**Background**
Schools and clubs teach building and programming to pupils of about ten and up. They need a tracked robot car, supplied as a kit, that a class can assemble, program, take apart and rebuild into its own designs. It runs indoors on hard floors and carpet, and it regularly drives into walls.

**Goals**
- Drive at 0.4 m/s on the level and turn on the spot.
- Carry 0.3 kg of bricks or modules on top.
- With that load, climb an 8 degree ramp and cross an 8 mm cable cover.
- Notice a wall 2 m ahead.
- Take a full-speed run into a wall without lasting damage.
- Stop at the push of one button, whatever the program is doing.
- Let pupils see the electronics at work.
- Accept four plug-in modules besides the robot's own wall sensor.

**Constraints**
- Volume: 20,000 kits a year.
- Size: at most 240 mm long, 185 mm wide and 125 mm high. Mass: at most 1.2 kg with cells, without the load.
- Supply: 9 V from LR6 (AA) cells, 14.5 x 50.5 mm, which schools already buy.
- Existing classroom construction parts have 4.2 mm holes at 8 mm pitch and M4 screws. The structure must bolt to them.
- Toy bricks with 4.8 mm studs at 8 mm pitch must clip on top.
- Existing modules have six-pole RJ12 plugs. Programming is by USB type B cable.
- Pupils assemble it with screwdrivers and a spanner. Units with fine mechanics or bare circuits may arrive built.
- Factory cost: 45 dollars a kit, packed.

# The design

**What the floor asks of the drive**

I plan for 1.05 kg with cells, so 1.35 kg loaded, or 13.2 N. The 8 degree ramp takes 13.2 x sin 8 = 1.8 N. At a track radius of 30.7 mm that is 0.03 N m for each of two driven wheels, plus losses.

Turning on the spot is harder. With no road wheels between the axles, the weight sits mostly under the wheels and scrubs sideways at half the 108 mm wheelbase. On carpet with friction 1, that is 13.2 x 0.054 = 0.71 N m. Tracks 136 mm apart need 5.2 N each, or 0.16 N m a wheel. This sets the gearing.

**Where the length goes**

The controller is 106 mm long and six cells side by side need a 103 mm box. In line they take 209 mm, and the bumper reaches 53 mm ahead of the deck, so the robot would be 262 mm long against a limit of 240. I stack them instead: deck, battery box, controller, with four M4 x 42 screws through all three. The price is a higher centre of mass, and the controller comes off to change cells.

**A frame that is also a construction set**

A single folded tub would make one robot only. I use separate perforated pieces with 4.2 mm holes, most of them on an 8 mm grid:
- a 2 mm deck, 88 x 122 mm
- two 8 mm square beams, 159 mm long
- a U bracket across the front
- two motor plates
- bumper, nose plate, fenders and spoiler, in 1.5 mm sheet

The sheet parts are 5052 aluminium, pierced and blanked, then bent where needed; 20,000 a year pays for the press tools. The beams are sawn from 6063 extrusion and drilled both ways. A loaded beam sees about 6.6 x 108 / 4 = 178 N mm, or 4 MPa at a hole, so the hole grid sets its size and strength does not. Clinch nuts in the deck take the stack screws, so no nut drops out when cells are changed.

**Three spur stages, motors tail to tail**

Each side has a 33 mm brushed motor, estimated at 17 mN m stalled and 4.5 mN m rated. Two spur stages (38/12 x 40/12 = 10.6) at 90 % each give 0.017 x 10.6 x 0.81 = 0.15 N m at stall, short of 0.16. A worm at 32:1 passes perhaps 45 %, or 0.24 N m before the cells sag, and it resists being pushed by hand.

Three spur stages (27/9 x 38/12 x 40/12 = 31.7) pass 73 %. That gives 0.39 N m stalled and 0.10 rated. With both motors stalled and the cells sagging I expect 0.27, still above 0.16. At 5,400 rpm the wheel turns at 170 rpm, about 0.5 m/s at the middle of the band.

The motor axis lies 20 mm ahead of the output axis. The two motors extend inward, and their encoder caps end 1.4 mm apart.

Cost decides the gears. Each two-step cluster is one zinc die casting, where hobbing would mean two gears and a joint. The output gear is sintered with its flats formed in, and only the nine-tooth brass pinion is hobbed. At stall the last mesh carries 0.39 / 0.010 = 39 N. Over about 2.5 mm of face, module 0.5 and a form factor of 0.3, that is 104 MPa in the zinc, about half the yield of die-casting alloy; the teeth's life has to be tested.

The steel output shaft runs in two oiled bronze bushes 16.6 mm apart between centres, with the track 24 mm outside the outer one. Case and cover are glass-filled nylon, which holds bushes, pins and threaded inserts.

**Tracks without a tensioner**

A sliding axle would keep tension adjustable, but it adds a slotted mount and screws on each side. To hold the cost I mould the rubber loop 1.2 % short, which pulls about 5 N in each run. Drive does not depend on that tension alone. Inside the track are 26 lugs, and four ribs in the wheel's groove reach 1.4 mm past the lug tips and push every third lug.

Idler and drive wheel share one ABS body, 56 mm across, with different hubs. The drive hub bears on the shaft flats over 8 mm, at 19 MPa when stalled, under half the yield of ABS. The idler turns on a brass sleeve clamped by an M4 screw. If the track jams in reverse, each of its two runs can pull the idler with 0.39 / 0.028 = 14 N. That makes 28 N, 19.3 mm outside the nut. On the 3.14 mm thread core it gives 540 / 3.04 = 178 MPa, below the 240 MPa yield of class 4.6, which the screw's order must name.

**Seeing a wall, and meeting it**

Infrared reflection depends on the wall's colour, so I use ultrasound at 40 kHz: two 16 mm cans, 32 mm apart, on the nose plate. An echo from 2 m returns in 4 / 343 = 12 ms. The bumper's lip stands 9 mm ahead of the cans and strikes first. Its lower edge is 9.1 mm above the floor, which clears the cable cover.

**Power, stop and leads**

Six cells give 9 V through a 1.75 A resettable fuse in the box. The power button toggles a flip-flop that opens the main transistor, so no program can keep the motors running. A 0.35 A resettable fuse on each encoder board cuts off a jammed motor.

The controller has six sensor ports and two motor ports, a USB socket on the left, and supply and motor sockets at the rear. Its housing is smoked clear polycarbonate, so the board shows. Motor leads run back between motors and deck and rise at the rear. The sensor lead passes along the left side.

**Building and service**

Gearmotors, battery box, controller and sensor arrive built. Pupils then work in this order:
1. Bolt the motor plates to the beams, then join the beams with the U bracket and nose plate.
2. Fit the deck, then the gearmotors from below.
3. Add idlers, bumper, fenders, spoiler and drive wheels.
4. Stack the battery box and controller.
5. Fit the sensor, stretch on the tracks and plug in the leads.

For new cells, the controller's leads are unplugged; four screws then free the controller and the box lid.

**Check against the brief**

- Size: met, 210 x 166 x 113 mm of 240 x 185 x 125.
- Mass: met by estimate, 1.05 kg of 1.2; to be weighed.
- Speed: about 0.5 m/s unloaded. It stays above 0.4 up to roughly 0.09 N m a wheel; to be tested. That is on fresh cells. At 1.2 V a cell even the unloaded speed is only 0.5 x 7.2 / 9 = 0.4, so part-used cells miss the goal: a faster motor, with fuses to suit, must be chosen, and the stall and crash sums redone for it.
- Turning on the spot: enough torque by estimate. Long spinning on a grippy floor can open a motor fuse, which resets itself. It draws about 1.2 x 0.16 / 0.39 = 0.5 A a motor, above the 0.35 A hold, so a fuse that carries this and still trips on a jam must be found.
- 0.3 kg on top: met in steady driving. A full reversal on a very grippy floor can rear the robot onto its fenders. Pupils will not always ramp it, so the controller's firmware must ramp every change of speed under any program; how gently has to be found by test with the load on, facing up the ramp, and the robot answers more slowly for it.
- 8 degree ramp: met on torque and clearance. The bumper touches ramps steeper than about 10 degrees.
- 8 mm cable cover: cleared by 1.1 mm on a hard floor; soft carpet and grip to be tested.
- Wall at 2 m: to be tested; I estimate 2.5 m.
- Running into a wall: missed. At full speed the bumper arms reach their yield point, and a harder crash or a drop can bend them or the idler screws. That is no margin for daily knocks, so the lip needs a rubber buffer. The loaded robot brings up to 1.35 x 0.5² / 2 = 0.17 J to the wall, and its tracks push on with up to 13.2 N at friction 1, which adds 0.013 J for each millimetre that the buffer gives; how thick and how soft the buffer must be to keep the arms well below yield has to be worked out, then tested. It takes some of the spare length and ramp clearance.
- Stop button: met on the level, missed on a ramp. It cuts the power but does not brake, so the robot may roll on a ramp. The stop must also brake both motors by shorting them, but not so hard that the loaded robot rears when backing down the ramp. This slows the wheels but cannot lock them, so whether friction then holds the robot on the ramp has to be tested; a stopped robot will also drag when pushed by hand. The motor bridges can short the motors only while they have power, so a brake that works without it, and how hard it may grip, have to be worked out. The model below does not yet have this brake, the bumper's buffer, or the faster motor and its fuses. All of these hold up its release, and so do the costing and the test that sets the firmware's ramp.
- Visible electronics: met.
- Modules: met on ports, five sensor ports stay free. They share one 1 A supply with the board and the wall sensor; whether it feeds four modules is open until their currents are added up.
- Supply, hole grid, bricks, RJ12 and USB: met, for USB plugs up to 16 mm wide; the spoiler's leg stands 8.2 mm behind the socket's axis.
- Pupil assembly: met with screwdrivers and a spanner. The stack screws are not captive, and a slack track can only be replaced.
- Cost: not costed; parts, assembly and packing have to be priced against the 45 dollars before release. Die-cast clusters, the shared wheel body and the missing tensioner serve it.

design.py (build123d, millimetres) builds the pieces and their assembly, and ends with product, the parts list, where each made piece names the folder of its shop programs. Its other words: bodies: what moves as one, the first standing still; joins: how the copies of a body hold; joints: a tree, each at 0 in the pose drawn; couples: gears, screws, belts and cables; rolls: how it runs on the floor; cables: drawn only; order: each copy with the way it comes from, and how far; show: about six seconds of the product at work; along: threaded on before the wire is fixed; yearly: how many are made in a year; spec: the ratings, loads, sizes and flows of such a product; drives: what moves each axis; tools: tool points with their payload. Part 1 of 3:

FILE: design.py
"""Tracked teaching robot of perforated aluminium. x: the robot's left, y: its rear, z: up; origin on the floor under the front axle."""
import math
from functools import cache

from build123d import *


# ---------------------------------------------------------------- kit standards
GRID = 8
HOLE = 4.2  # clearance for M4
SHEET, BEND_R, CORNER_R = 1.5, 1.5, 2
HEAD_D, HEAD_H = 7.2, 1.3  # the kit's thin cross-head M4 screws
NUT_FLATS, NUT_H, LOCK_NUT_H, WASHER_T = 7, 3.2, 5, 0.8
DRAFT, ROOT_R = 1, 0.5  # mouldings
SIDES = (1, -1)  # left, right
UP = (Align.CENTER, Align.CENTER, Align.MIN)
DOWN = (Align.CENTER, Align.CENTER, Align.MAX)

# ---------------------------------------------------------------- running gear
WHEEL_R, WHEEL_W, DRIVE_WHEEL_W = 28, 25, 34.2
WHEELBASE, TRACK_X = 108, 68
TRACK_W, BAND, TREAD = 30, 1.7, 1
AXLE_Z = WHEEL_R + BAND + TREAD
TRACK_R, TRACK_SPAN = WHEEL_R - 0.3, WHEELBASE - 1.4  # as moulded, 1.2 % short: on the wheels each run pulls with 5 N
WHEEL_X = TRACK_X - WHEEL_W / 2  # inner face of the rims
LUGS, BARS = 26, 54
LUG_W, LUG_L, LUG_H, LUG_PHASE = 10.6, 3.4, 4.2, 0.12
RIBS, RIB_R, RIB_ROOT, RIB_TIP = 4, 25.2, 2.8, 0.9  # in the wheel's groove: each reaches 1.4 past the lugs' tips and drives every third lug
TREAD_GAP = 2.6
TREAD_LINE = [(0, 2.2), (1.4, 2.2), (3, 0), (9, 0), (15.5, 4.6)]  # half a groove: across, along
RIM_BORE_R, RIM_DEPTH, FLANGE_W, GROOVE_R, BARREL_R = 24.5, 4.8, 6.4, 23.1, 21.5
SPOKES, SPOKE_W, SPOKE_Z, SPOKE_T, WINDOW_Z, WINDOW_WALL = 6, 7.4, 17.5, 2, 7, 1.4
HUB_D, DISH_R = 9.6, 11.5  # outside the flat middle the spokes rise to the rim's step
SPOKE_POCKET, POCKET_R, DIMPLE_D, DIMPLE_R = (1.9, 4.6, 0.6), 22.7, 2.4, 18.5
IDLER_TURN, DRIVE_TURN = -9, -18  # of the spoke that points to the rear
SLEEVE_D, SLEEVE_COLLAR_D, SLEEVE_COLLAR_H, END_PLAY = 6, 9, 0.8, 0.3
SLEEVE_L, SLEEVE_BORE, IDLER_BORE = SPOKE_Z + END_PLAY, 4.1, 6.2

# ---------------------------------------------------------------- frame
BEAM, BEAM_X, BEAM_Y, BEAM_L, BEAM_HOLES = 8, 40, 52, 159, 10
BEAM_Z = AXLE_Z + 2 * GRID
BEAM_TOP, BEAM_LOW, BEAM_OUT, BEAM_IN = BEAM_Z + BEAM / 2, BEAM_Z - BEAM / 2, BEAM_X + BEAM / 2, BEAM_X - BEAM / 2
DECK_T, DECK_Y, DECK_HOLES, DECK_WINDOW = 2, 64, (11, 15), (5, 7)
DECK_TOP, DECK_SCREW_Y = BEAM_TOP + DECK_T, 40
CLINCH_D, CLINCH_H, CLINCH_HOLE, CLINCH_SHANK = 7.9, 2, 5.4, 0.9  # self-clinching M4 nuts under the deck take the stack's screws
DECK_NOSE = 2  # more margin at the front edge, which keeps those nuts 1.5 d from it
U_Y, U_L, U_Z, U_SCREWS_Y = -4, 32, BEAM_TOP - 35, (-16, 0)
PLATE_Y = 80  # front column of the motor plate
PLATE_OUTLINE = [(-4, 4), (36, 4), (36, -3), (10.5, -20), (-4, -20)]
PLATE_ROWS = (5, 3, 2)
PLATE_SCREWS_Y = (96, 112)

# ---------------------------------------------------------------- green guards
BUMPER_Y, BUMPER_SLOPE, BUMPER_TAB = -24, 50, (-12, 3.9)
BUMPER_ARM, BUMPER_KNEE, BUMPER_OPENING, BUMPER_FACE = (36, 51), 13.5, (27.5, 25), (42.5, 31.5)
BUMPER_LIP, BUMPER_HOLES_AT, BUMPER_HOLES_X = (36.5, 16), 12, (0, 8, 24, 32)
NOSE_SLOPE, NOSE_FOOT, NOSE_HALF, NOSE_SHOULDER, NOSE_SCREW_X = 45, 28, 20, 8.5, 24
NOSE_Y, NOSE_KNEE_Z = -28.4, 33  # front face, and where the slope meets it
SPOILER_SETBACK = 2  # behind the deck's grid: a USB plug of 16 mm passes its leg
FENDER_Y, FENDER_WALL_X, FENDER_WALL_L, FENDER_TOP_Z, FENDER_SCREWS_Y = 100, 45, 4 * GRID + SPOILER_SETBACK, DECK_TOP + 20.6, (88, 104)
FENDER_W, FENDER_FRONT, FENDER_REAR, FENDER_CHAMFER, FENDER_RELIEF = 29, 19.5, 27.5, 7, 2
FLAP_SLOPE, FLAP_L, FLAP_INNER, FLAP_CHAMFER = 47, 36, -1, 4
SPOILER_Y, SPOILER_Z, SPOILER_H = FENDER_Y - GRID / 2 + SPOILER_SETBACK, DECK_TOP + 14.3, 35.5
SPOILER_SCREWS_Y = (SPOILER_Y, SPOILER_Y + 2 * GRID)
SPOILER_TOP, SPOILER_TAIL = (28, 52), (41, 61)
SPOILER_LEG = [(52, 19.5), (28, -4), (-4, -4), (-4, 28), (3.5, 28), (11, 20), (20.5, 20), (28, 27.5)]  # rearward, up
SPOILER_HOLES = [(0, 0), (8, 0), (16, 0), (24, 0), (0, 8), (8, 8), (0, 16), (0, 24), (32, 22.5), (40, 22.5), (48, 22.5)]
SPOILER_SLOTS, SPOILER_SLOT_L = [(21, 12.5), (36.5, 11.5)], 14

# ---------------------------------------------------------------- gearmotor: u rearward and v up from the output axis
MODULE, SHIFT, BACKLASH = 0.5, 0.35, 0.06
PINION_TEETH, FIRST_TEETH, SECOND_TEETH, OUTPUT_TEETH, SMALL_TEETH = 9, 27, 38, 40, 12
MOTOR_AT = Vector(-20, 0)
SECOND_AT = Vector(-MODULE * (SMALL_TEETH + OUTPUT_TEETH) / 2, 0)
FIRST_SPAN, SECOND_SPAN = MODULE * (PINION_TEETH + FIRST_TEETH) / 2, MODULE * (SMALL_TEETH + SECOND_TEETH) / 2
PIN_SPAN = (SECOND_AT - MOTOR_AT).length
FIRST_ANGLE = -math.degrees(math.acos((FIRST_SPAN**2 + PIN_SPAN**2 - SECOND_SPAN**2) / (2 * FIRST_SPAN * PIN_SPAN)))
FIRST_AT = MOTOR_AT + Vector(FIRST_SPAN, 0).rotate(Axis.Z, FIRST_ANGLE)
RATIO = FIRST_TEETH / PINION_TEETH * SECOND_TEETH / SMALL_TEETH * OUTPUT_TEETH / SMALL_TEETH
CASE_X, CASE_FLOOR, CASE_WALL, COVER_T = 26.7, 2, 1.3, 1.8
CASE_DEPTH = BEAM_OUT - CASE_X
CASE_U, CASE_V, CASE_BULGE_R = (-40, 13.5), (-13, BEAM_LOW - AXLE_Z), 17.8
CASE_SCREWS = [(u, v) for u in (-36.8, 10.3) for v in (-9.8, 8.8)]
CASE_MOUNTS = [(-20, 0), (-12, 8)]
CASE_SOCKETS, SOCKET_L = [(-28, -8), (-28, 8)], 4  # spare holes on the grid
INSERT_D, INSERT_L, LUG_DEPTH, PILOT_L = 5, 6, 9.1, 8.5
PINION_W, FIRST_W, SECOND_W, SMALL_W, OUTPUT_GEAR_W, GEAR_PLAY = 2.5, 2, 2.4, 2.9, 3.2, 0.2
PINION_X, FIRST_X, SECOND_X, OUTPUT_GEAR_X = 26.9, 27.3, 29.9, 32.5
FIRST_L, SECOND_L = FIRST_W + SMALL_W, SECOND_W + SMALL_W
PIN_D, PIN_L, PIN_X, GEAR_BORE = 2, 14, 25.1, 2.07
SHAFT_D, SHAFT_FLATS, JOURNAL_D = 6, 4.5, 4
RUN_FIT, LIGHT_PRESS, PRESS_FIT, SEAT_PRESS = 0.05, 0.02, 0.03, 0.06
SHAFT_X, JOURNAL_L, SHAFT_L, SHAFT_TAP = 22.9, 6.2, 39.2, (8, 10.5)  # M3: thread and drill depth
CLIP_Z, CLIP_GROOVE_D, CLIP_GROOVE_W, CLIP_D, CLIP_T = 1.2, 2.3, 0.7, 6, 0.6  # DIN 6799
OUTPUT_GEAR_BORE = (SHAFT_D - RUN_FIT - PRESS_FIT, SHAFT_FLATS + 0.02)
HUB_X = WHEEL_X + WHEEL_W - DRIVE_WHEEL_W
WHEEL_WEB, WHEEL_SEAT = 2, 8  # the flats bear on the ABS with 19 MPa at stall
OUTER_BUSH_D, OUTER_BUSH_L, OUTER_BUSH_X, INNER_BUSH_D, INNER_BUSH_L, INNER_BUSH_X = 8, 4, 42, 7, 3, 25.9
MOTOR_D, MOTOR_L, MOTOR_BOSS_D, MOTOR_SHAFT_D, MOTOR_SCREW_R, MOTOR_SCREW_ANGLE = 33, 19.5, 6.2, 2.3, 8.5, -40
MOTOR_SCREW_D, MOTOR_SCREW_L, MOTOR_SCREW_HEAD, MOTOR_SCREW_HOLE = 2.5, 5, 5.6, 2.8  # ISO 10642: the heads lie flush, 0.6 under the first gear
MOTOR_X, MOTOR_TAP = CASE_X - COVER_T, 3.8
MOTOR_TAGS = [(0, 12), (0, -12)]
ENCODER_T, ENCODER_D, ENCODER_BORE, ENCODER_TAB, ENCODER_HEADER_U = 0.8, 32, MOTOR_BOSS_D + 0.4, (24, 16), -21
MAGNET_D, MAGNET_T, MAGNET_X = 14, 1.3, 1.9
CAP_X, CAP_L, CAP_WALL, CAP_FLOOR, CAP_SQUEEZE = 0.7, 8.6, 1.2, 0.8, 0.3

# ---------------------------------------------------------------- battery box
STACK_Y, STACK_HOLES = 56, (64, 96)
TRAY_H, LID_H, BOX_WALL, POST_D = 13, 11, 1.6, 7.4
BOX_W, BOX_L = STACK_HOLES[0], STACK_HOLES[1] + POST_D - 0.6
BOX_RIBS_Y, BOX_RIB_T, BOX_RIB_OUT = (-22, -6, 10, 26), 1.4, 3.5
CELLS, CELL_PITCH, CELL_D, CELL_L = 6, 15.8, 14.3, 50.3  # IEC LR6
CELLS_Y = [(k - (CELLS - 1) / 2) * CELL_PITCH for k in range(CELLS)]
CELL_Z = BOX_WALL + CELL_D / 2
POLES = [1 if k % 2 else -1 for k in range(CELLS)]  # the side that each cell's plus faces
CONTACT_T, CONTACT_W, CONTACT_H, CONTACT_X = 0.3, 10, 11, 29.3
NUB_D, NUB_H, SOLDER_HOLE, SOLDER_AT = 2.4, 0.7, 1.5, (3.1, 2.3)
LINK_NUBS, END_NUBS, LINK_BARB_X, END_BARB_X = (-CELL_PITCH / 2, CELL_PITCH / 2), (0,), 0, -3.3
BARB_W, BARB_L, BARB_ROOT, BARB_RISE = 1, 8.3, 1.3, 4  # bent out of each contact's back; it springs under a ledge of the tray
BARB_GAP, BARB_RELIEF = 0.3, 0.4
SLOT_GRIP, SLOT_PLAY, SLOT_POST, SLOT_LIP, SLOT_DRAFT = 1, 0.05, 1.4, 1.5, 0.5  # a pressed nub stands 0.6 behind the lips; an LR6's pip is 1.0 at least
LEDGE_W, LEDGE_D, DIVIDER = 2.2, 1.25, (52, 1.3, 6)
SPRING_D, SPRING_WIRE, SPRING_FREE = 5, 0.5, 10.5
SPRING_L = 2 * (CONTACT_X - CONTACT_T) - NUB_H - CELL_L
GROMMET_X, GROMMET_D, GROMMET_BORE = -18, 5, 2.2
FUSE_L, FUSE_W, FUSE_T, FUSE_TAB, FUSE_TAB_T, FUSE_RISE = 13, 5, 1, 4, 0.15, 8.3

# ---------------------------------------------------------------- controller: y from the middle of its screws, z from its seam
BASE_Z = DECK_TOP + TRAY_H + LID_H
BASE_H, FLANGE_T, SHELL_WALL, PORT_PLAY = 6, 3, 1.6, 0.3
SEAM_Z = BASE_Z + BASE_H
SHELL_HALF, SHELL_FRONT, SHELL_REAR = 37.4, -52.5, 53.7
SHOULDER_FRONT, SHOULDER_LEAN, SHOULDER_REAR = (-49.3, -41.5), 19, (41, 46)
SHOULDER_ROWS = [(-54, 10.5, 10.9, 11), (-42, 12.8, 13.2, 13.3), (-28, 13.7, 14.5, 15), (-14, 13.7, 16, 18.4), (0, 13.6, 18.2, 22.2),
                 (14, 13.5, 19.7, 25), (30, 13.5, 20.2, 25.8), (50, 13.5, 20, 25.4)]  # y; height at x = 38, 30 and 20
SPINE_ROWS = [(-54, 10, 12.3), (-40, 13.5, 16), (-28, 16, 19.3), (-14, 18, 22.9), (0, 19.2, 25.8), (14, 19.8, 27.5),
              (27, 20, 28), (41, 20, 28), (56, 20, 28)]  # y; half width and height of the ridge
SPINE_CHAMFER = (4, 3.4)
SPINE_NOSE = [(-50.4, -2), (-47.2, 10.5), (-38, 17.6)]
BROW_R, EAVES_R = 3.4, 1
STUD_D, STUD_BORE, STUD_H, STUDS, STUDS_Y = 4.8, 2.6, 1.9, (5, 3), 42.5  # toy brick standard: 4.8 at 8 pitch
TONGUE_ROOT, TONGUE_TIP, TONGUE_R, TONGUE_SLOT = (10, 19.5), (8.4, -21.5), 6.5, 1
BUTTON_Y, SWITCH_H, SWITCH_TRAVEL, PLUNGER_D, PLUNGER_GAP = -14, 13, 0.25, 3.6, 0.4
BOARD_T, BOARD_HALF, BOARD_FRONT, BOARD_REAR, BOARD_NOTCH = 1.6, 35.2, -50.3, 51.5, (27.6, 43.6)
BOARD_SCREWS = [(x, y) for x in (-16.5, 16.5) for y in (-32, 33)]
BOARD_HOLE = 2.7
JACK_W, JACK_H, JACK_L, JACK_MOUTH, JACK_DEPTH, JACK_FLOOR = 12.9, 11.7, 15, (9.85, 6.85), 9.5, 1.5  # RJ12, six positions
JACKS_Y, MOTOR_JACK_Y, USB_Y, PAIR_Y = (-26.6, -13.6, -0.6), 15.2, 29.8, 31.3
PORT_X = 37.1
JACK_PINS = [(-11 - 2.54 * (k % 2), (k - 2.5) * 1.27) for k in range(6)]  # inward from the mouth, across
JACK_PEGS, PEG_D = [(-6, -4), (-6, 4)], 2.4
UPRIGHT_JACK_PINS, UPRIGHT_JACK_H = [((k - 2.5) * 1.27, -JACK_H / 2 - 0.8) for k in range(6)], 12.5  # surface mount
JACK_ANCHORS, JACK_ANCHOR = [(side * (JACK_W / 2 + 0.9), 1) for side in SIDES], (2, 5)  # solder tabs that take the lead's pull
USB_W, USB_H, USB_L = 12, 10.9, 16  # USB type B, mouth 8.45 x 7.78
USB_PINS, USB_LUGS = [(-14.7, 1.25), (-14.7, -1.25), (-12.7, -1.25), (-12.7, 1.25)], [(-10, -6.02), (-10, 6.02)]
USB_LUG_HOLE = 2.3
PAIR_PINS, PAIR_Z, PAIR_X, PAIR_HOLE, PAIR_TAB = [(-2.5, -2.25), (-2.5, 2.25)], 4.3, 33.5, 4, 6
PAIR_STEM = 4.8  # it stands 1 proud of the shell
SWITCH_PINS = [(x, y) for y in (2.25, -2.25) for x in (-3.25, 3.25)]
PH_PINS, PH_W, PH_T, PH_L = [(k - 2.5) * 2 for k in range(6)], 13.9, 4.8, 6  # JST PH, six ways
HEADER_X, REAR_PORT_Y = 13, 53.4
DC_W, DC_H, DC_L, DC_Z, DC_PINS = 6, 7, 11, 4, [(-10, 0), (-5.5, 0)]  # 3.5 x 1.35 barrel
LEAD_D, LEAD_HOLE, LUG_D, LUG_HOLE, LEAD_L = 0.6, 0.8, 1.2, 1.4, 3

# ---------------------------------------------------------------- ultrasonic sensor: from its middle hole, y up, z to the rear
SENSOR_Z = BEAM_Z
SENSOR_HALF, SENSOR_LOW, SENSOR_TOP, SENSOR_TAB = 28.5, 4, 32.5, (12, 17)
CAN_D, CAN_L, CAN_X, CAN_Y, CAN_PINS = 16, 12, 16, 15, [(0, -5), (0, 5)]
CAN_BORE, CAN_SKIRT, CAN_BACK, CAN_WINDOW, LAMP_PITCH = 13, 1.3, 0.4, (12.4, 5), 4.2
GAUZE_Z, GAUZE_PITCH, GAUZE_WIRE = 11.4, 1.1, 0.12
SENSOR_JACK_Y, SENSOR_HOLE, SENSOR_HOLES = 19, 4.3, [(x, 0) for x in (-GRID, 0, GRID)]
SENSOR_FACE_Y = NOSE_Y - BOARD_T


# ================================================================ helpers
def slope(degrees):
    return math.tan(math.radians(degrees))


def setback(angle):
    """From the outer corner of a bend to where the flat ends."""
    return (BEND_R + SHEET) * slope(angle / 2)


def outline(points, rounded=(), radius=CORNER_R):
    """A polygon with the corners of these numbers rounded."""
    face = Face(Wire.make_polygon(points))
    corners = [face.vertices().sort_by_distance(points[k])[0] for k in rounded]
    face = face.fillet_2d(radius, corners) if corners else face
    return face if face.normal_at().Z > 0 else -face


def both_sides(half):
    """The points of an outline that is symmetric about its Y axis."""
    return [*half, *((-x, y) for x, y in reversed(half))]


def placed(places, points):
    return [((place * Pos(*p)).position.X, (place * Pos(*p)).position.Y) for place in places for p in points]


def fold(plane, y, x0, x1, angle):
    """Adds the bend of the sheet on this plane, along its line y from x0 to x1, toward its +Z if positive. Gives the plane of the next face."""
    start = Plane(plane.from_local_coords((0, y, 0)), plane.x_dir, plane.z_dir)
    pivot = start.from_local_coords((0, 0, SHEET + BEND_R if angle > 0 else -BEND_R))
    axis = Axis(pivot, start.x_dir * math.copysign(1, angle))
    edge = Face(Wire.make_polygon([start.from_local_coords(p) for p in ((x0, 0, 0), (x1, 0, 0), (x1, 0, SHEET), (x0, 0, SHEET))]))
    revolve(edge, axis, abs(angle))
    turn = Axis((0, 0, 0), axis.direction)
    return Plane(pivot + (start.origin - pivot).rotate(turn, abs(angle)), start.x_dir, start.z_dir.rotate(turn, abs(angle)))


def pillar(d, z0, z1, at=((0, 0),), draft=DRAFT, mode=Mode.ADD):
    """Round bosses or cored holes that are d across at their tip z1 and widen toward their root z0."""
    root = d / 2 + abs(z1 - z0) * slope(draft)
    for x, y in at:
        plane = Plane((x, y, z0), z_dir=(0, 0, z1 - z0))
        add(Solid.make_cone(root, d / 2, abs(z1 - z0), plane) if draft else Solid.make_cylinder(d / 2, abs(z1 - z0), plane), mode=mode)


def bore(d, z0, z1, at=((0, 0),), draft=0):
    pillar(d, z0, z1, at, draft, Mode.SUBTRACT)


def block(x0, x1, y0, y1, z0, z1, mode=Mode.ADD):
    add(Solid.make_box(x1 - x0, y1 - y0, z1 - z0, Plane((x0, y0, z0))), mode=mode)


def turned(profile, rounded=()):
    """Revolves (radius, z) points about Z."""
    revolve(Plane.XZ * outline(profile, rounded, ROOT_R), Axis.Z)


def pocket(room, floor):
    """Hollows a moulding, with a blend round its floor: the lowest (0) or the highest (-1) face of the room."""
    add(room.fillet(ROOT_R, room.faces().sort_by(Axis.Z)[floor].edges()), mode=Mode.SUBTRACT)


# ================================================================ frame
def make_deck():
    with BuildPart() as deck:
        with BuildSketch():
            with Locations((0, -DECK_NOSE / 2)):
                RectangleRounded(DECK_HOLES[0] * GRID, DECK_HOLES[1] * GRID + DECK_NOSE, CORNER_R)
            with GridLocations(GRID, GRID, *DECK_HOLES):
                Circle(HOLE / 2, mode=Mode.SUBTRACT)
            with Locations((0, STACK_Y - DECK_Y)), GridLocations(*STACK_HOLES, 2, 2):
                Circle(CLINCH_HOLE / 2, mode=Mode.SUBTRACT)
            RectangleRounded(DECK_WINDOW[0] * GRID, DECK_WINDOW[1] * GRID, CORNER_R, mode=Mode.SUBTRACT)
        extrude(amount=DECK_T)
    return deck.part


def make_beam():
    with BuildPart() as beam:
        with BuildSketch(Plane.XZ):
            RectangleRounded(BEAM, BEAM, 0.5)
        extrude(amount=BEAM_L / 2, both=True)
        for plane, shift in ((Plane.XY, -GRID / 2), (Plane.ZY, GRID / 2)):
            with BuildSketch(plane):
                with Locations((0, shift)), GridLocations(0, 2 * GRID, 1, BEAM_HOLES):
                    Circle(HOLE / 2)
            extrude(amount=BEAM, both=True, mode=Mode.SUBTRACT)
    return beam.part


def make_u_bracket():
    half, floor = U_L / 2, BEAM_OUT - BEND_R
    foot = U_Z + SHEET + BEND_R
    top = BEAM_TOP - foot
    with BuildPart() as bracket:
        with BuildSketch():
            Rectangle(2 * floor, U_L)
            with GridLocations(GRID, GRID, 11, 4):
                Circle(HOLE / 2, mode=Mode.SUBTRACT)
        extrude(amount=SHEET)
        flange = fold(Plane((0, 0, 0), (0, -1, 0), (0, 0, 1)), floor, -half, half, 90)
        with BuildSketch(flange):
            add(outline([(-half, 0), (half, 0), (half, top), (GRID - half, top), (-half, top - GRID)], (2, 3, 4)))
            with Locations([((1.5 - column) * GRID, BEAM_Z - foot - row * GRID) for row in range(3) for column in range(4 if row else 3)]):
                Circle(HOLE / 2, mode=Mode.SUBTRACT)
        extrude(amount=SHEET)
        mirror(about=Plane.YZ)
    return bracket.part


def make_motor_plate():
    with BuildPart() as plate:
        with BuildSketch():
            add(outline(PLATE_OUTLINE, range(5)))
            with Locations([(column * GRID, -row * GRID) for row, count in enumerate(PLATE_ROWS) for column in range(count)]):
                Circle(HOLE / 2, mode=Mode.SUBTRACT)
        extrude(amount=SHEET / 2, both=True)
    return plate.part


# ================================================================ green guards
FORWARD = Plane((0, 0, 0), (-1, 0, 0), (0, 0, 1))


def make_bumper():
    # 5052 takes these tight bends; a crash at full speed brings the two arms to their yield point
    (inner, outer), (rear, front), (wide, long), (narrow, low) = BUMPER_ARM, BUMPER_TAB, BUMPER_FACE, BUMPER_LIP
    with BuildPart() as bumper:
        with BuildSketch(FORWARD):
            add(outline([(inner, rear), (outer, rear), (outer, front), (inner, front)], (0, 1)))
            with Locations((BEAM_X, 0), (BEAM_X, -GRID)):
                Circle(HOLE / 2, mode=Mode.SUBTRACT)
        extrude(amount=SHEET)
        face = fold(FORWARD, front, inner, outer, -BUMPER_SLOPE)
        with BuildSketch(face):
            add(outline([(inner, 0), (outer, 0), (outer, BUMPER_KNEE), (wide, long), (0, long), (0, BUMPER_OPENING[1]), BUMPER_OPENING, (inner, BUMPER_KNEE)], (2, 6, 7), 1))
        extrude(amount=SHEET)
        lip = fold(face, long, 0, wide, BUMPER_SLOPE - 90)
        with BuildSketch(lip):
            add(outline([(0, 0), (wide, 0), (narrow, low), (0, low)], (2,), 1))
            with Locations([(x, BUMPER_HOLES_AT) for x in BUMPER_HOLES_X]):
                Circle(HOLE / 2, mode=Mode.SUBTRACT)
        extrude(amount=SHEET)
        mirror(about=Plane.YZ)
    return bumper.part


def make_nose_plate():
    rise = NOSE_KNEE_Z - U_Z - SHEET
    foot = -NOSE_Y - rise / slope(NOSE_SLOPE) - setback(NOSE_SLOPE)
    long = rise / math.sin(math.radians(NOSE_SLOPE)) - setback(NOSE_SLOPE) - setback(90 - NOSE_SLOPE)
    holes = SENSOR_Z - NOSE_KNEE_Z - setback(90 - NOSE_SLOPE)
    top = holes + GRID / 2
    with BuildPart() as nose:
        with BuildSketch(FORWARD):
            add(outline(both_sides([(NOSE_FOOT, -GRID / 2), (NOSE_FOOT, foot)]), (0, 3)))
            with Locations((0, GRID / 2)), GridLocations(GRID, GRID, 7, 2):
                Circle(HOLE / 2, mode=Mode.SUBTRACT)
        extrude(amount=SHEET)
        ramp = fold(FORWARD, foot, -NOSE_FOOT, NOSE_FOOT, NOSE_SLOPE)
        extrude(ramp * outline(both_sides([(NOSE_FOOT, 0), (NOSE_HALF, long)])), SHEET)
        face = fold(ramp, long, -NOSE_HALF, NOSE_HALF, 90 - NOSE_SLOPE)
        with BuildSketch(face):
            add(outline(both_sides([(NOSE_HALF, 0), (NOSE_HALF, top - NOSE_SHOULDER), (NOSE_HALF - NOSE_SHOULDER + 1, top)]), (1, 2, 3, 4), 1))
            with Locations((0, holes)), GridLocations(GRID, 0, 3, 1):
                Circle(HOLE / 2, mode=Mode.SUBTRACT)
        extrude(amount=SHEET)
    return nose.part


def make_left_fender():
    bend, front = SHEET + BEND_R, 2 * GRID
    rear, notch = front - FENDER_WALL_L, front - FENDER_WALL_L - FENDER_RELIEF
    foot, high = FENDER_WALL_X - BEND_R - BEAM_X, FENDER_TOP_Z - DECK_TOP - 2 * bend
    outward = Plane((0, 0, 0), (0, -1, 0), (0, 0, 1))
    with BuildPart() as fender:
        with BuildSketch(outward):
            add(outline([(front, -GRID / 2), (front, foot), (rear, foot), (rear, -GRID / 2)], (0, 3)))
            with GridLocations(GRID, 0, 4, 1):
                Circle(HOLE / 2, mode=Mode.SUBTRACT)
        extrude(amount=SHEET)
        wall = fold(outward, foot, rear, front, 90)
        with BuildSketch(wall):
            add(outline([(rear, 0), (front, 0), (front, high), (rear, high)]))
            with Locations((-SPOILER_SETBACK, SPOILER_Z - DECK_TOP - bend - GRID / 2)), GridLocations(GRID, GRID, 4, 2):
                Circle(HOLE / 2, mode=Mode.SUBTRACT)
        extrude(amount=SHEET)
        top = fold(wall, high, rear, front, -90)
        with BuildSketch(top):
            add(outline([(rear, 0), (front, 0), (front, 1), (FENDER_FRONT, 1), (FENDER_FRONT, FENDER_W - FENDER_CHAMFER), (FENDER_FRONT - FENDER_CHAMFER, FENDER_W),
                         (-FENDER_REAR, FENDER_W), (-FENDER_REAR, FLAP_INNER), (notch, FLAP_INNER), (notch, 1), (rear, 1)], (3, 4, 5)))
            with Locations([(4 - k * GRID, 10) for k in range(4)] + [(12 - k * GRID, 18) for k in range(4)] + [(-20, 25), (-6, 4)]):
                Circle(HOLE / 2, mode=Mode.SUBTRACT)
        extrude(amount=SHEET)
        flap = fold(Plane(top.origin, top.y_dir, top.z_dir), FENDER_REAR, FLAP_INNER, FENDER_W, -FLAP_SLOPE)
        extrude(flap * outline([(FLAP_INNER, 0), (FENDER_W, 0), (FENDER_W, FLAP_L - FLAP_CHAMFER), (FENDER_W - FLAP_CHAMFER, FLAP_L), (FLAP_INNER, FLAP_L)], (2, 3, 4)), SHEET)
    return fender.part


def make_right_fender():
    with BuildPart() as fender:
        add(make_left_fender())
        mirror(about=Plane.YZ, mode=Mode.REPLACE)
    return fender.part


def make_spoiler():
    (front, rear), (tail_half, tail) = SPOILER_TOP, SPOILER_TAIL
    half, drop = FENDER_WALL_X - SHEET - BEND_R, SPOILER_H - SHEET - BEND_R
    roof = Plane.XY.offset(SPOILER_H - SHEET)
    on_leg = lambda points: [(-y, drop - z) for y, z in points]
    with BuildPart() as spoiler:
        with BuildSketch(roof):
            add(outline(both_sides([(half, front), (half, rear), (tail_half, rear), (tail_half, tail)]), (3, 4)))
            with Locations((0, front + 2 * GRID)), GridLocations(GRID, GRID, 9, 4):
                Circle(HOLE / 2, mode=Mode.SUBTRACT)
        extrude(amount=SHEET)
        leg = fold(Plane(roof.origin, (0, -1, 0), (0, 0, 1)), half, -rear, -front, -90)
        with BuildSketch(leg):
            add(outline(on_leg([(front, drop), (rear, drop), *SPOILER_LEG]), range(2, 10)))
            with Locations(on_leg(SPOILER_HOLES)):
                Circle(HOLE / 2, mode=Mode.SUBTRACT)
            with Locations(on_leg(SPOILER_SLOTS)):
                SlotCenterToCenter(SPOILER_SLOT_L, HOLE, rotation=45, mode=Mode.SUBTRACT)
        extrude(amount=SHEET)
        mirror(about=Plane.YZ)
    return spoiler.part


# ================================================================ wheels and tracks
def window(z, grow=0.0):
    """The opening between two spokes at height z; it narrows toward the back of the wheel."""
    depth = SPOKE_Z - z
    half, outer, nose = SPOKE_W / 2 + 0.14 * depth - grow, BARREL_R - 0.1 - 0.03 * depth + grow, 4.8 - 0.2 * depth + grow
    corner = Vector(math.sqrt(outer**2 - half**2), -half).rotate(Axis.Z, 180 / SPOKES)
    centre = (half + nose) / math.sin(math.pi / SPOKES)
    flank = Vector(centre, 0) + Vector(0, nose).rotate(Axis.Z, 180 / SPOKES)
    other = lambda p: Vector(p.X, -p.Y)
    edges = [Edge.make_line(flank, corner), Edge.make_three_point_arc(corner, (outer, 0), other(corner)),
             Edge.make_line(other(corner), other(flank)), Edge.make_three_point_arc(other(flank), (centre - nose, 0), flank)]
    return Pos(0, 0, z) * Face(Wire(edges))


STEP_Z = WHEEL_W - RIM_DEPTH


def behind_spokes(depth, reach):
    """All that lies more than depth behind the dished face of the wheel."""
    face = [(0, SPOKE_Z), (DISH_R, SPOKE_Z), (BARREL_R + 0.2, STEP_Z), (reach, STEP_Z)]
    return Solid.revolve(Plane.XZ * outline([*((r, z - depth) for r, z in face), (reach, -reach), (0, -reach)]), 360, Axis.Z)


@cache
def wheel_body():
    """Rim, spokes and face, which idler and drive wheel share. z = 0 is the inner face of the rim."""
    w, under = WHEEL_W, SPOKE_Z - SPOKE_T
    with BuildPart() as wheel:
        turned([(RIM_BORE_R + 0.2, 0), (WHEEL_R - 0.5, 0), (WHEEL_R, 0.5), (WHEEL_R, FLANGE_W - 0.2), (GROOVE_R, FLANGE_W + 0.2),
                (GROOVE_R, w - FLANGE_W - 0.2), (WHEEL_R, w - FLANGE_W + 0.2), (WHEEL_R, w - 0.5), (WHEEL_R - 0.5, w), (RIM_BORE_R + 0.2, w),
                (RIM_BORE_R, STEP_Z), (BARREL_R + 0.2, STEP_Z), (DISH_R, SPOKE_Z), (0, SPOKE_Z), (0, under), (DISH_R, under),
                (BARREL_R, STEP_Z - SPOKE_T), (BARREL_R + 0.3, RIM_DEPTH), (RIM_BORE_R, RIM_DEPTH)], (4, 5, 10, 18))
        funnel = Solid.make_loft([window(z, WINDOW_WALL).outer_wire() for z in (WINDOW_Z, STEP_Z)], ruled=True)
        with BuildPart():
            with PolarLocations(0, SPOKES, 180 / SPOKES):
                add(funnel)
            add(behind_spokes(0.75 * SPOKE_T, WHEEL_R), mode=Mode.INTERSECT)
        opening = Solid.make_loft([window(z).outer_wire() for z in (WINDOW_Z - 0.5, STEP_Z + 0.5)], ruled=True)
        with PolarLocations(0, SPOKES, 180 / SPOKES):
            add(opening, mode=Mode.SUBTRACT)
        bore(HOLE, under, SPOKE_Z, placed(PolarLocations(GRID, SPOKES), [(0, 0)]))
        with BuildSketch(Plane.XY.offset(STEP_Z)):
            with PolarLocations(POCKET_R, SPOKES):
                Rectangle(*SPOKE_POCKET[:2])
        extrude(amount=-SPOKE_POCKET[2], mode=Mode.SUBTRACT)
        dimple_z = SPOKE_Z + (STEP_Z - SPOKE_Z) * (DIMPLE_R - DIMPLE_D / 2 - DISH_R) / (BARREL_R - DISH_R) - 0.15
        bore(DIMPLE_D, dimple_z, STEP_Z, placed(PolarLocations(DIMPLE_R, SPOKES // 2), [(0, 0)]))
        gusset = Solid.extrude(Plane.XZ.offset(-0.5) * outline([(BARREL_R + 0.3, STEP_Z - 0.1), (RIM_BORE_R + 0.3, STEP_Z - 0.1), (RIM_BORE_R + 0.3, w - 2.3)]), (0, -1, 0))
        with PolarLocations(0, SPOKES), GridLocations(0, SPOKE_W - 1, 1, 2):
            add(gusset)
        with BuildSketch(Plane.XY.offset(FLANGE_W - 0.1)):
            with PolarLocations(0, RIBS):
                add(outline([(GROOVE_R - 0.3, -RIB_ROOT / 2), (RIB_R, -RIB_TIP / 2), (RIB_R, RIB_TIP / 2), (GROOVE_R - 0.3, RIB_ROOT / 2)]))
        extrude(amount=w - 2 * FLANGE_W + 0.2)
    return wheel.part


def make_idler_wheel():
    with BuildPart() as wheel:
        add(wheel_body())
        pillar(HUB_D, SPOKE_Z - SPOKE_T, 0)
        bore(IDLER_BORE, 0, SPOKE_Z, draft=0.5)
        chamfer([e for e in wheel.edges().filter_by(GeomType.CIRCLE) if abs(e.radius - IDLER_BORE / 2) < 0.2], 0.3)
    return wheel.part


def double_flat(d, flats):
    return Face(Wire.make_circle(d / 2)) & Face.make_rect(d + 1, flats)


def make_drive_wheel():
    end, web = WHEEL_W - DRIVE_WHEEL_W, SHAFT_X + SHAFT_L - WHEEL_X
    with BuildPart() as wheel:
        add(wheel_body())
        pillar(HUB_D, SPOKE_Z - SPOKE_T, end)
        seat = Pos(0, 0, web - WHEEL_SEAT) * double_flat(SHAFT_D + 0.04, SHAFT_FLATS + 0.02)
        extrude(seat, WHEEL_SEAT, (0, 0, 1), mode=Mode.SUBTRACT)
        loft([seat, Pos(0, 0, end) * double_flat(SHAFT_D + 0.24, SHAFT_FLATS + 0.26)], ruled=True, mode=Mode.SUBTRACT)
        bore(SHAFT_D + 0.24, end, end + 0.4, draft=45)
        bore(3.3, web, web + WHEEL_WEB, draft=DRAFT)
        bore(6, SPOKE_Z, web + WHEEL_WEB, draft=DRAFT)
    return wheel.part


def make_idler_sleeve():
    # the axle screw clamps it, and the wheel turns on it
    r, collar, inner = SLEEVE_D / 2, SLEEVE_COLLAR_D / 2, SLEEVE_BORE / 2
    with BuildPart() as sleeve:
        turned([(inner, 0), (r - 0.3, 0), (r, 0.3), (r, SLEEVE_L), (collar, SLEEVE_L), (collar, SLEEVE_L + SLEEVE_COLLAR_H), (inner, SLEEVE_L + SLEEVE_COLLAR_H)])
    return sleeve.part


def round_track(count, radius):
    """Even steps round the loop, at this distance from the axles: X across the track, Y the way that its top runs forward, Z outward."""
    straight, arc, places = TRACK_SPAN, math.pi * WHEEL_R, []
    for k in range(count):
        turns, s = divmod((k + LUG_PHASE) * 2 * (straight + arc) / count, straight + arc)
        angle = 180 * max(s - straight, 0) / arc
        places.append(Rot(0, 0, 180 * turns) * Pos(straight / 2 - min(s, straight), 0) * Rot(0, 0, angle) * Plane((0, radius, 0), (0, 0, -1), (0, 1, 0)).location)
    return places


def make_track():
    # 70 Shore A; moulded as an oval, not as a round loop
    line = [(-x, y) for x, y in reversed(TREAD_LINE[1:])] + TREAD_LINE[1:]
    groove = outline([(x, y - TREAD_GAP / 2 - 2) for x, y in line] + [(x, y + TREAD_GAP / 2 - 2) for x, y in reversed(line)])
    with BuildPart() as grooves:
        with Locations(round_track(BARS, WHEEL_R)):
            add(Solid.extrude(groove, (0, 0, BAND + TREAD + 1)))
        with BuildSketch():
            SlotCenterToCenter(TRACK_SPAN, 2 * (WHEEL_R + BAND))
        extrude(amount=TRACK_W, both=True, mode=Mode.SUBTRACT)
    with BuildPart() as track:
        with BuildSketch():
            SlotCenterToCenter(TRACK_SPAN, 2 * AXLE_Z)
        extrude(amount=TRACK_W / 2, both=True)
        chamfer(track.edges().group_by(Axis.Z)[0] + track.edges().group_by(Axis.Z)[-1], TREAD + 0.3)
        add(grooves.part, mode=Mode.SUBTRACT)
        with BuildSketch():
            SlotCenterToCenter(TRACK_SPAN, 2 * TRACK_R)
        extrude(amount=TRACK_W, both=True, mode=Mode.SUBTRACT)
        lug = Solid.make_loft([Pos(0, 0, 0.3) * Wire.make_rect(LUG_W, LUG_L), Pos(0, 0, -LUG_H) * Wire.make_rect(LUG_W - 1.6, LUG_L - 2)], ruled=True)
        with Locations(round_track(LUGS, TRACK_R)):
            add(lug)
    return track.part


# ================================================================ gearmotor, inside
def gear_face(teeth, shift):
    """A 20 degree involute wheel with a tooth on +X."""
    pitch = MODULE * teeth / 2
    base, tip, root = pitch * math.cos(math.radians(20)), pitch + MODULE * (1 + shift), pitch - MODULE * (1.25 - shift)
    involute = lambda r: math.tan(math.acos(min(base / r, 1))) - math.acos(min(base / r, 1))
    half = lambda r: (math.pi / 2 + 2 * shift * slope(20) - BACKLASH / MODULE) / teeth + involute(pitch) - involute(r)
    at = lambda r, angle: Vector(r * math.cos(angle), r * math.sin(angle))
    start, edges = max(base, root), []
    radii = (start, start + 0.45 * (tip - start), tip)
    for middle in (2 * math.pi * k / teeth for k in range(teeth)):
        for way in (-1, 1):
            edges.append(Edge.make_three_point_arc(*(at(r, middle + way * half(r)) for r in radii)))
            if start > root:
                edges.append(Edge.make_line(at(root, middle + way * half(start)), at(start, middle + way * half(start))))
        edges.append(Edge.make_line(at(tip, middle - half(tip)), at(tip, middle + half(tip))))
        edges.append(Edge.make_line(at(root, middle + half(start)), at(root, middle + 2 * math.pi / teeth - half(start))))
    return Face(Wire(edges))


def make_pinion():
    with BuildPart() as pinion:
        extrude(gear_face(PINION_TEETH, SHIFT), PINION_W, (0, 0, 1))
        bore(MOTOR_SHAFT_D - LIGHT_PRESS, 0, PINION_W)
    return pinion.part


def cluster(teeth, wide):
    with BuildPart() as gear:
        extrude(gear_face(teeth, -SHIFT), wide, (0, 0, 1))
        extrude(gear_face(SMALL_TEETH, SHIFT), wide + SMALL_W, (0, 0, 1))
        bore(GEAR_BORE, 0, wide + SMALL_W)
    return gear.part


def make_first_gear():
    return cluster(FIRST_TEETH, FIRST_W)


def make_second_gear():
    return cluster(SECOND_TEETH, SECOND_W)


def make_output_gear():
    with BuildPart() as gear:
        extrude(gear_face(OUTPUT_TEETH, -SHIFT), OUTPUT_GEAR_W, (0, 0, 1))
        extrude(double_flat(*OUTPUT_GEAR_BORE), OUTPUT_GEAR_W, (0, 0, 1), mode=Mode.SUBTRACT)
    return gear.part


GEAR_FLATS_END, WHEEL_FLATS_START = OUTPUT_GEAR_X + OUTPUT_GEAR_W - SHAFT_X, HUB_X - SHAFT_X


def make_output_shaft():
    r, journal = (SHAFT_D - RUN_FIT) / 2, (JOURNAL_D - RUN_FIT) / 2
    with BuildPart() as shaft:
        turned([(0, 0), (journal - 0.3, 0), (journal, 0.3), (journal, JOURNAL_L), (r - 0.3, JOURNAL_L), (r, JOURNAL_L + 0.3), (r, SHAFT_L - 0.3), (r - 0.3, SHAFT_L),
                (1.5, SHAFT_L), (1.5, SHAFT_L - SHAFT_TAP[0]), (1.25, SHAFT_L - SHAFT_TAP[0]), (1.25, SHAFT_L - SHAFT_TAP[1]), (0, SHAFT_L - SHAFT_TAP[1] - 1.25 / slope(59))])
        add(Pos(0, 0, CLIP_Z) * make_ring(SHAFT_D, CLIP_GROOVE_D, CLIP_GROOVE_W), mode=Mode.SUBTRACT)
        for z0, z1 in ((0, GEAR_FLATS_END), (WHEEL_FLATS_START, SHAFT_L)):
            block(-r, r, SHAFT_FLATS / 2, r, z0, z1, Mode.SUBTRACT)
            block(-r, r, -r, -SHAFT_FLATS / 2, z0, z1, Mode.SUBTRACT)
    return shaft.part


def case_outline(inset=0.0, higher=0.0):
    (front, rear), (low, top) = CASE_U, CASE_V
    front, rear, low, top, r = front + inset, rear - inset, low + inset, top - inset + higher, CASE_BULGE_R - inset
    reach = math.sqrt(r * r - low * low)
    start, end = (MOTOR_AT.X - reach, low), (MOTOR_AT.X + reach, low)
    corners = [(rear, low), (rear, top), (front, top), (front, low)]
    face = Face(Wire([*Wire.make_polygon([end, *corners, start], close=False).edges(), Edge.make_three_point_arc(start, (MOTOR_AT.X, -r), end)]))
    return face.fillet_2d(2.6 - inset, [face.vertices().sort_by_distance(c)[0] for c in corners])


GEAR_PINS = [(p.X, p.Y) for p in (FIRST_AT, SECOND_AT)]
MOTOR_SCREWS = [(p.X, p.Y) for p in (MOTOR_AT + Vector(way * MOTOR_SCREW_R, 0).rotate(Axis.Z, MOTOR_SCREW_ANGLE) for way in SIDES)]
CASE_LUGS_U = [y - WHEELBASE for y in FENDER_SCREWS_Y]


def make_left_gear_case():
    """z = 0 is the open side, toward the motor."""
    floor, bosses, lean = CASE_DEPTH - CASE_FLOOR, BEAM_IN - CASE_X, CASE_DEPTH * slope(0.6)
    bush, top = OUTER_BUSH_X - CASE_X, CASE_V[1]
    mouth_z = bush + OUTER_BUSH_L
    with BuildPart() as case:
        loft([case_outline(0, 0.4), Pos(0, 0, CASE_DEPTH) * case_outline(lean, 0.4)], ruled=True)
        block(CASE_U[0], CASE_U[1], top, top + 1, 0, CASE_DEPTH, Mode.SUBTRACT)
        pocket(Solid.extrude_taper(case_outline(CASE_WALL), (0, 0, floor), 0.6), -1)
        with BuildSketch():
            with Locations(CASE_SCREWS):
                RectangleRounded(4.8, 4.8, 1.5)
        extrude(amount=floor, taper=-0.6)
        pillar(GRID - 0.4, floor, bosses, CASE_MOUNTS)
        with BuildSketch(Plane.XY.offset(floor)):
            with Locations([(u, top - 0.6) for u in CASE_LUGS_U]):
                Rectangle(GRID + 0.6, 10, align=(Align.CENTER, Align.MAX))
            with Locations((SECOND_AT.X - 2.5, 1)):
                Rectangle(4, 4.4)
            with Locations((CASE_MOUNTS[1][0] - 3, top - 0.6)):
                Rectangle(4, 4, align=(Align.CENTER, Align.MAX))
        extrude(amount=bosses - floor, taper=DRAFT)
        pillar(GRID - 1, floor, floor - SOCKET_L + 0.5, CASE_SOCKETS)
        with BuildSketch(Plane.XY.offset(floor)):
            with Locations([(u + GRID / 2, v) for u, v in CASE_SOCKETS]):
                Rectangle(4, 2.4)
        extrude(amount=0.5 - SOCKET_L, taper=DRAFT)
        pillar(4.6, floor, FIRST_X + FIRST_L + GEAR_PLAY - CASE_X, GEAR_PINS[:1])
        pillar(4.6, floor, SECOND_X + SECOND_L + GEAR_PLAY - CASE_X, GEAR_PINS[1:])
        pillar(OUTER_BUSH_D + 2, floor, OUTPUT_GEAR_X + OUTPUT_GEAR_W + GEAR_PLAY - CASE_X)
        pillar(OUTER_BUSH_D + 3.2, CASE_DEPTH, mouth_z)
        bore(SHAFT_D + 0.4, 0, bush, draft=0.5)
        bore(OUTER_BUSH_D - SEAT_PRESS, bush, mouth_z)  # the bush is shut in between this shoulder and the wheel's hub
        bore(OUTER_BUSH_D - SEAT_PRESS, mouth_z, mouth_z - 0.3, draft=45)
        bore(PIN_D - LIGHT_PRESS, 0, PIN_X + PIN_L - CASE_X, GEAR_PINS)  # the pins are shut in between these floors and the motor's face
        bore(1.7, 0, PILOT_L, CASE_SCREWS, 0.5)
        bore(HOLE, CASE_DEPTH, CASE_DEPTH - SOCKET_L, CASE_SOCKETS, DRAFT)
        bore(INSERT_D, CASE_DEPTH - INSERT_L - 0.5, CASE_DEPTH, CASE_MOUNTS)
        bore(HOLE, bosses, CASE_DEPTH, CASE_MOUNTS)
        for u in CASE_LUGS_U:  # inserts and screw tips of the fender screws
            mouth = Plane((u, top, BEAM_X - CASE_X), z_dir=(0, -1, 0))
            add(Solid.make_cylinder(INSERT_D / 2, INSERT_L + 0.5, mouth), mode=Mode.SUBTRACT)
            add(Solid.make_cylinder(HOLE / 2, LUG_DEPTH - 0.5, mouth), mode=Mode.SUBTRACT)
            add(Solid.make_cone(HOLE / 2, HOLE / 2 - 0.5, 0.5, mouth.offset(LUG_DEPTH - 0.5)), mode=Mode.SUBTRACT)
    return case.part


def make_left_gear_cover():
    """z = 0 lies on the gear case; the motor is screwed to the underside."""
    lip = INNER_BUSH_X - CASE_X
    mouth_z = lip + INNER_BUSH_L
    with BuildPart() as cover:
        extrude(case_outline(), COVER_T, (0, 0, -1))
        pillar(4.4, 0, FIRST_X - GEAR_PLAY - CASE_X, GEAR_PINS[:1])
        pillar(4.2, 0, SECOND_X - GEAR_PLAY - CASE_X, GEAR_PINS[1:])
        pillar(INNER_BUSH_D + 3, 0, mouth_z)
        bore(INNER_BUSH_D - SEAT_PRESS, lip, mouth_z)  # the bush is shut in between this lip and the shaft's shoulder
        bore(INNER_BUSH_D - SEAT_PRESS, mouth_z, mouth_z - 0.3, draft=45)
        bore(JOURNAL_D + 0.4, -COVER_T, lip)
        bore(PIN_D + 0.04, -COVER_T, SECOND_X - CASE_X, GEAR_PINS)
        bore(MOTOR_BOSS_D + 0.1, -COVER_T, 0, [(MOTOR_AT.X, MOTOR_AT.Y)])
        bore(MOTOR_SCREW_HOLE, -COVER_T, 0, MOTOR_SCREWS)
        bore(MOTOR_SCREW_HOLE, 0, (MOTOR_SCREW_HOLE - MOTOR_SCREW_HEAD) / 2, MOTOR_SCREWS, 45)
        bore(2.5, -COVER_T, 0, CASE_SCREWS)
    return cover.part


def make_right_gear_case():
    with BuildPart() as case:
        add(make_left_gear_case())
        mirror(about=Plane.XZ, mode=Mode.REPLACE)
    return case.part


def make_right_gear_cover():
    with BuildPart() as cover:
        add(make_left_gear_cover())
        mirror(about=Plane.XZ, mode=Mode.REPLACE)
    return cover.part


MOTOR_HOLES = [(MOTOR_SCREW_R * math.cos(math.radians(a)), MOTOR_SCREW_R * math.sin(math.radians(a))) for a in (MOTOR_SCREW_ANGLE, 180 + MOTOR_SCREW_ANGLE, -MOTOR_SCREW_ANGLE, 180 - MOTOR_SCREW_ANGLE)]

def make_motor_stator():
    """Can, end cap and magnets; z = 0 is the front face."""
    with BuildPart() as stator:
        Cylinder(MOTOR_D / 2, MOTOR_L, align=DOWN)
        fillet(stator.edges().group_by(Axis.Z)[-1], 1)
        pillar(MOTOR_BOSS_D, -MOTOR_L - 1.2, 1.5, draft=0)
        pillar(LUG_D, -MOTOR_L, -MOTOR_L - 2, MOTOR_TAGS, 0)
        bore(24, -MOTOR_L + 2, -4)
        bore(MOTOR_SHAFT_D + RUN_FIT, -MOTOR_L - 2, 2)
        bore(MOTOR_SCREW_D, -MOTOR_TAP, 0, MOTOR_HOLES)
    return stator.part


def make_motor_rotor():
    with BuildPart() as rotor:
        pillar(MOTOR_SHAFT_D, MAGNET_X - MOTOR_X, PINION_X + PINION_W - MOTOR_X, draft=0)
        pillar(23, -MOTOR_L + 6, -5, draft=0)  # armature
        pillar(5, -MOTOR_L + 2.1, -4.1, draft=0)  # commutator and thrust collars
    return rotor.part


def make_magnet_disc():
    with BuildPart() as magnet:
        Cylinder(MAGNET_D / 2, MAGNET_T, align=UP)
        bore(MOTOR_SHAFT_D - LIGHT_PRESS, 0, MAGNET_T)
    return magnet.part


def make_encoder_board():
    """z = 0 lies on the motor; the Hall switches are on top."""
    long, wide = ENCODER_TAB
    with BuildPart() as board:
        with BuildSketch() as blank:
            Circle(ENCODER_D / 2)
            RectangleRounded(long, wide, 1, align=(Align.MAX, Align.CENTER))
            fillet([v for v in blank.vertices() if 10 < -v.X < ENCODER_D / 2 and v.Y], 1)
        extrude(amount=ENCODER_T)
        bore(ENCODER_BORE, 0, ENCODER_T)
        bore(LUG_HOLE, 0, ENCODER_T, MOTOR_TAGS)
        bore(LEAD_HOLE, 0, ENCODER_T, [(ENCODER_HEADER_U, v) for v in PH_PINS])
    return board.part


CAP_GRIP = MOTOR_X - MOTOR_L - CAP_X


def cap_notch():
    """The way out for the encoder board's tab."""
    half = ENCODER_TAB[1] / 2
    shape = outline(both_sides([(half + 0.8, CAP_GRIP - ENCODER_T - 0.3), (half + 1.1, CAP_L)]))
    return Solid.extrude(Plane.YZ.offset(4 - MOTOR_D / 2) * shape, (-30, 0, 0))


def make_encoder_cap():
    # the notched skirt springs over the motor's can; in the robot the other cap stands in its way out
    r, tight, grip = MOTOR_D / 2, (MOTOR_D - CAP_SQUEEZE) / 2, CAP_GRIP
    with BuildPart() as cap:
        turned([(0, 0), (r + CAP_WALL - 0.8, 0), (r + CAP_WALL - 0.2, 0.6), (r + CAP_WALL, CAP_L), (r + 0.3, CAP_L), (tight, CAP_L - 1), (tight, grip),
                (r - 0.3, grip), (r - 0.4, CAP_FLOOR), (0, CAP_FLOOR)], (8,))
        add(cap_notch(), mode=Mode.SUBTRACT)
    return cap.part


# ================================================================ battery box
STACK = [(x * STACK_HOLES[0] / 2, y * STACK_HOLES[1] / 2) for x in SIDES for y in SIDES]


@cache
def box_half(high):
    """Tray and lid share this ribbed tub; its rim is z = 0 and its floor lies below."""
    with BuildPart() as half:
        with BuildSketch():
            RectangleRounded(BOX_W, BOX_L, 2)
        extrude(amount=-high, taper=DRAFT)
        with BuildSketch(mode=Mode.PRIVATE) as inside:
            RectangleRounded(BOX_W - 2 * BOX_WALL, BOX_L - 2 * BOX_WALL, 1)
        pocket(extrude(inside.sketch, BOX_WALL - high, taper=DRAFT, mode=Mode.PRIVATE).solid(), 0)
        pillar(POST_D, 0, -high, STACK)
        with BuildPart():  # inside, the posts widen toward the floor
            pillar(POST_D + 2 * high * slope(DRAFT) + 0.05, BOX_WALL / 2 - high, 0, STACK, 0.5)
            Box(BOX_W - BOX_WALL, BOX_L - BOX_WALL, high, align=DOWN, mode=Mode.INTERSECT)
        out = BOX_W / 2 + BOX_RIB_OUT
        section = lambda y, z, grow: Pos(0, y, z) * Wire.make_rect(2 * out + 2 * grow, BOX_RIB_T + 2 * grow)
        with BuildPart(mode=Mode.ADD) as ribs:
            for y in BOX_RIBS_Y:
                add(Solid.make_loft([section(y, 0, 0.1), section(y, 2 - high, -0.1)], ruled=True))
            fillet(ribs.edges().filter_by(Axis.Y).group_by(Axis.Z)[0], 3)
            block(1 - out, out - 1, BOX_RIBS_Y[0] - 12, BOX_RIBS_Y[-1] + 12, -1.2, 0)
            block(0.8 - BOX_W / 2, BOX_W / 2 - 0.8, -BOX_L / 2, BOX_L / 2, -high, 0, Mode.SUBTRACT)
        bore(HOLE + 0.1, 0, -high, STACK, 0.5)
        add(Solid.make_cylinder(GROMMET_D / 2, 4, Plane((0, BOX_L / 2 - 3, 0), z_dir=(0, 1, 0))).moved(Pos(GROMMET_X, 0)), mode=Mode.SUBTRACT)
    return half.part


TRAY_FLOOR = BOX_WALL - TRAY_H
LEDGE_Z = BARB_ROOT + BARB_L + 0.1


def on_floor(side, y):
    """At the foot of a contact's back, with X along the contact and Y toward the tray's wall."""
    return Plane((side * CONTACT_X, y, TRAY_FLOOR), (0, -side, 0), (0, 0, 1)).location


SEATS = [(on_floor(-POLES[k], CELLS_Y[k] + CELL_PITCH / 2), LINK_NUBS, LINK_BARB_X) for k in range(CELLS - 1)] + [(on_floor(-1, CELLS_Y[k]), END_NUBS, END_BARB_X) for k in (0, -1)]


@cache
def contact_seat(nubs, barb_x):
    """Two slotted posts take the edges of a contact, a rib backs each nub, and a ledge catches the barb."""
    half, high, post = nubs[-1] + CONTACT_W / 2, -TRAY_FLOOR, SLOT_GRIP + SLOT_POST
    with BuildPart(mode=Mode.PRIVATE) as seat:
        with BuildSketch():
            with GridLocations(2 * (half + SLOT_POST) - post, 0, 2, 1):
                Rectangle(post, 2 * SLOT_LIP)
            with Locations([(x, 0) for x in nubs]):
                Rectangle(DIVIDER[1], SLOT_LIP, align=(Align.CENTER, Align.MIN))
        extrude(amount=high, taper=SLOT_DRAFT)
        with BuildSketch():
            with Locations((0, -CONTACT_T / 2)):
                Rectangle(2 * half + 4 * SLOT_PLAY, CONTACT_T + 2 * SLOT_PLAY)
        extrude(amount=high, taper=-SLOT_DRAFT, mode=Mode.SUBTRACT)
        block(barb_x - LEDGE_W / 2, barb_x + LEDGE_W / 2, 3 * SLOT_PLAY, SLOT_LIP, LEDGE_Z, high)
    return seat.part


def ledge_windows():
    """The mould reaches the underside of each ledge through the floor."""
    window = Face.make_rect(LEDGE_W, LEDGE_D, Plane((0, LEDGE_D / 2, LEDGE_Z), (1, 0, 0), (0, 0, -1)))
    blade = Solid.extrude_taper(window, (0, 0, -LEDGE_Z - BOX_WALL - 1), -SLOT_DRAFT)
    return [place * Pos(barb_x, 0) * blade for place, nubs, barb_x in SEATS]


def make_battery_tray():
    # dividers, contact seats and spigots
    long, thick, high = DIVIDER
    rest_y = CELLS_Y[1] - CONTACT_W / 2 - SLOT_POST
    with BuildPart() as tray:
        add(box_half(TRAY_H))
        with BuildSketch(Plane.XY.offset(TRAY_FLOOR)):
            with GridLocations(0, CELL_PITCH, 1, CELLS - 1):
                Rectangle(long, thick)
            with GridLocations(0, CELLS * CELL_PITCH, 1, 2):
                Rectangle(44, thick)
        extrude(amount=high, taper=DRAFT)
        add([place * contact_seat(nubs, barb_x) for place, nubs, barb_x in SEATS])
        add(ledge_windows(), mode=Mode.SUBTRACT)
        block(-CONTACT_X - 0.8, FUSE_T + CONTACT_T - CONTACT_X, rest_y + 0.15, rest_y + 1.15, 0, CELL_Z - TRAY_H + FUSE_RISE - FUSE_W / 2)  # carries the fuse 2 above the next contact
        pillar(POST_D - 1.4, 0, 1.2, STACK)
        bore(HOLE + 0.35, 0, 1.2, STACK)
    return tray.part


def make_battery_lid():
    """z = 0 is the rim."""
    cells = CELL_Z + CELL_D / 2 + 0.5 - TRAY_H
    with BuildPart() as lid:
        add(box_half(LID_H))
        mirror(about=Plane.XY, mode=Mode.REPLACE)
        with BuildSketch(Plane.XY.offset(LID_H - BOX_WALL)):
            with GridLocations(28, 0, 2, 1):
                Rectangle(1.3, CELLS * CELL_PITCH - 8)
        extrude(amount=cells - LID_H + BOX_WALL, taper=DRAFT)  # ribs that keep the cells down
        bore(POST_D - 1.2, 0, 1.4, STACK, DRAFT)
    return lid.part


BARB_Y = BARB_ROOT - CELL_D / 2


def contact(nubs, barb_x):
    """A strip with a raised nub for each cell and a barb behind; z = 0 is its back, y = 0 the cells' height."""
    root = Pos(barb_x, BARB_Y, CONTACT_T / 2)
    with BuildPart() as strip:
        with BuildSketch():
            with Locations((0, (CONTACT_H - CELL_D) / 2)):
                RectangleRounded(2 * nubs[-1] + CONTACT_W, CONTACT_H, 1)
            with Locations(SOLDER_AT):
                Circle(SOLDER_HOLE / 2, mode=Mode.SUBTRACT)
            with Locations((barb_x, BARB_Y - BARB_RELIEF)):
                Rectangle(BARB_W + 2 * BARB_GAP, BARB_RELIEF + BARB_L + BARB_GAP, align=(Align.CENTER, Align.MIN), mode=Mode.SUBTRACT)
                Rectangle(BARB_W, BARB_RELIEF + 0.05, align=(Align.CENTER, Align.MIN))
        extrude(amount=CONTACT_T)
        with Locations(root * Rot(-BARB_RISE, 0, 0)):
            Box(BARB_W, BARB_L, CONTACT_T, align=(Align.CENTER, Align.MIN, Align.CENTER))
        pillar(NUB_D, CONTACT_T, CONTACT_T + NUB_H, [(x, 0) for x in nubs], 45)
        bore(NUB_D, 0, NUB_H, [(x, 0) for x in nubs], 45)
    return strip.part


def make_link_contact():
    return contact(LINK_NUBS, LINK_BARB_X)


def make_end_contact():
    return contact(END_NUBS, END_BARB_X)
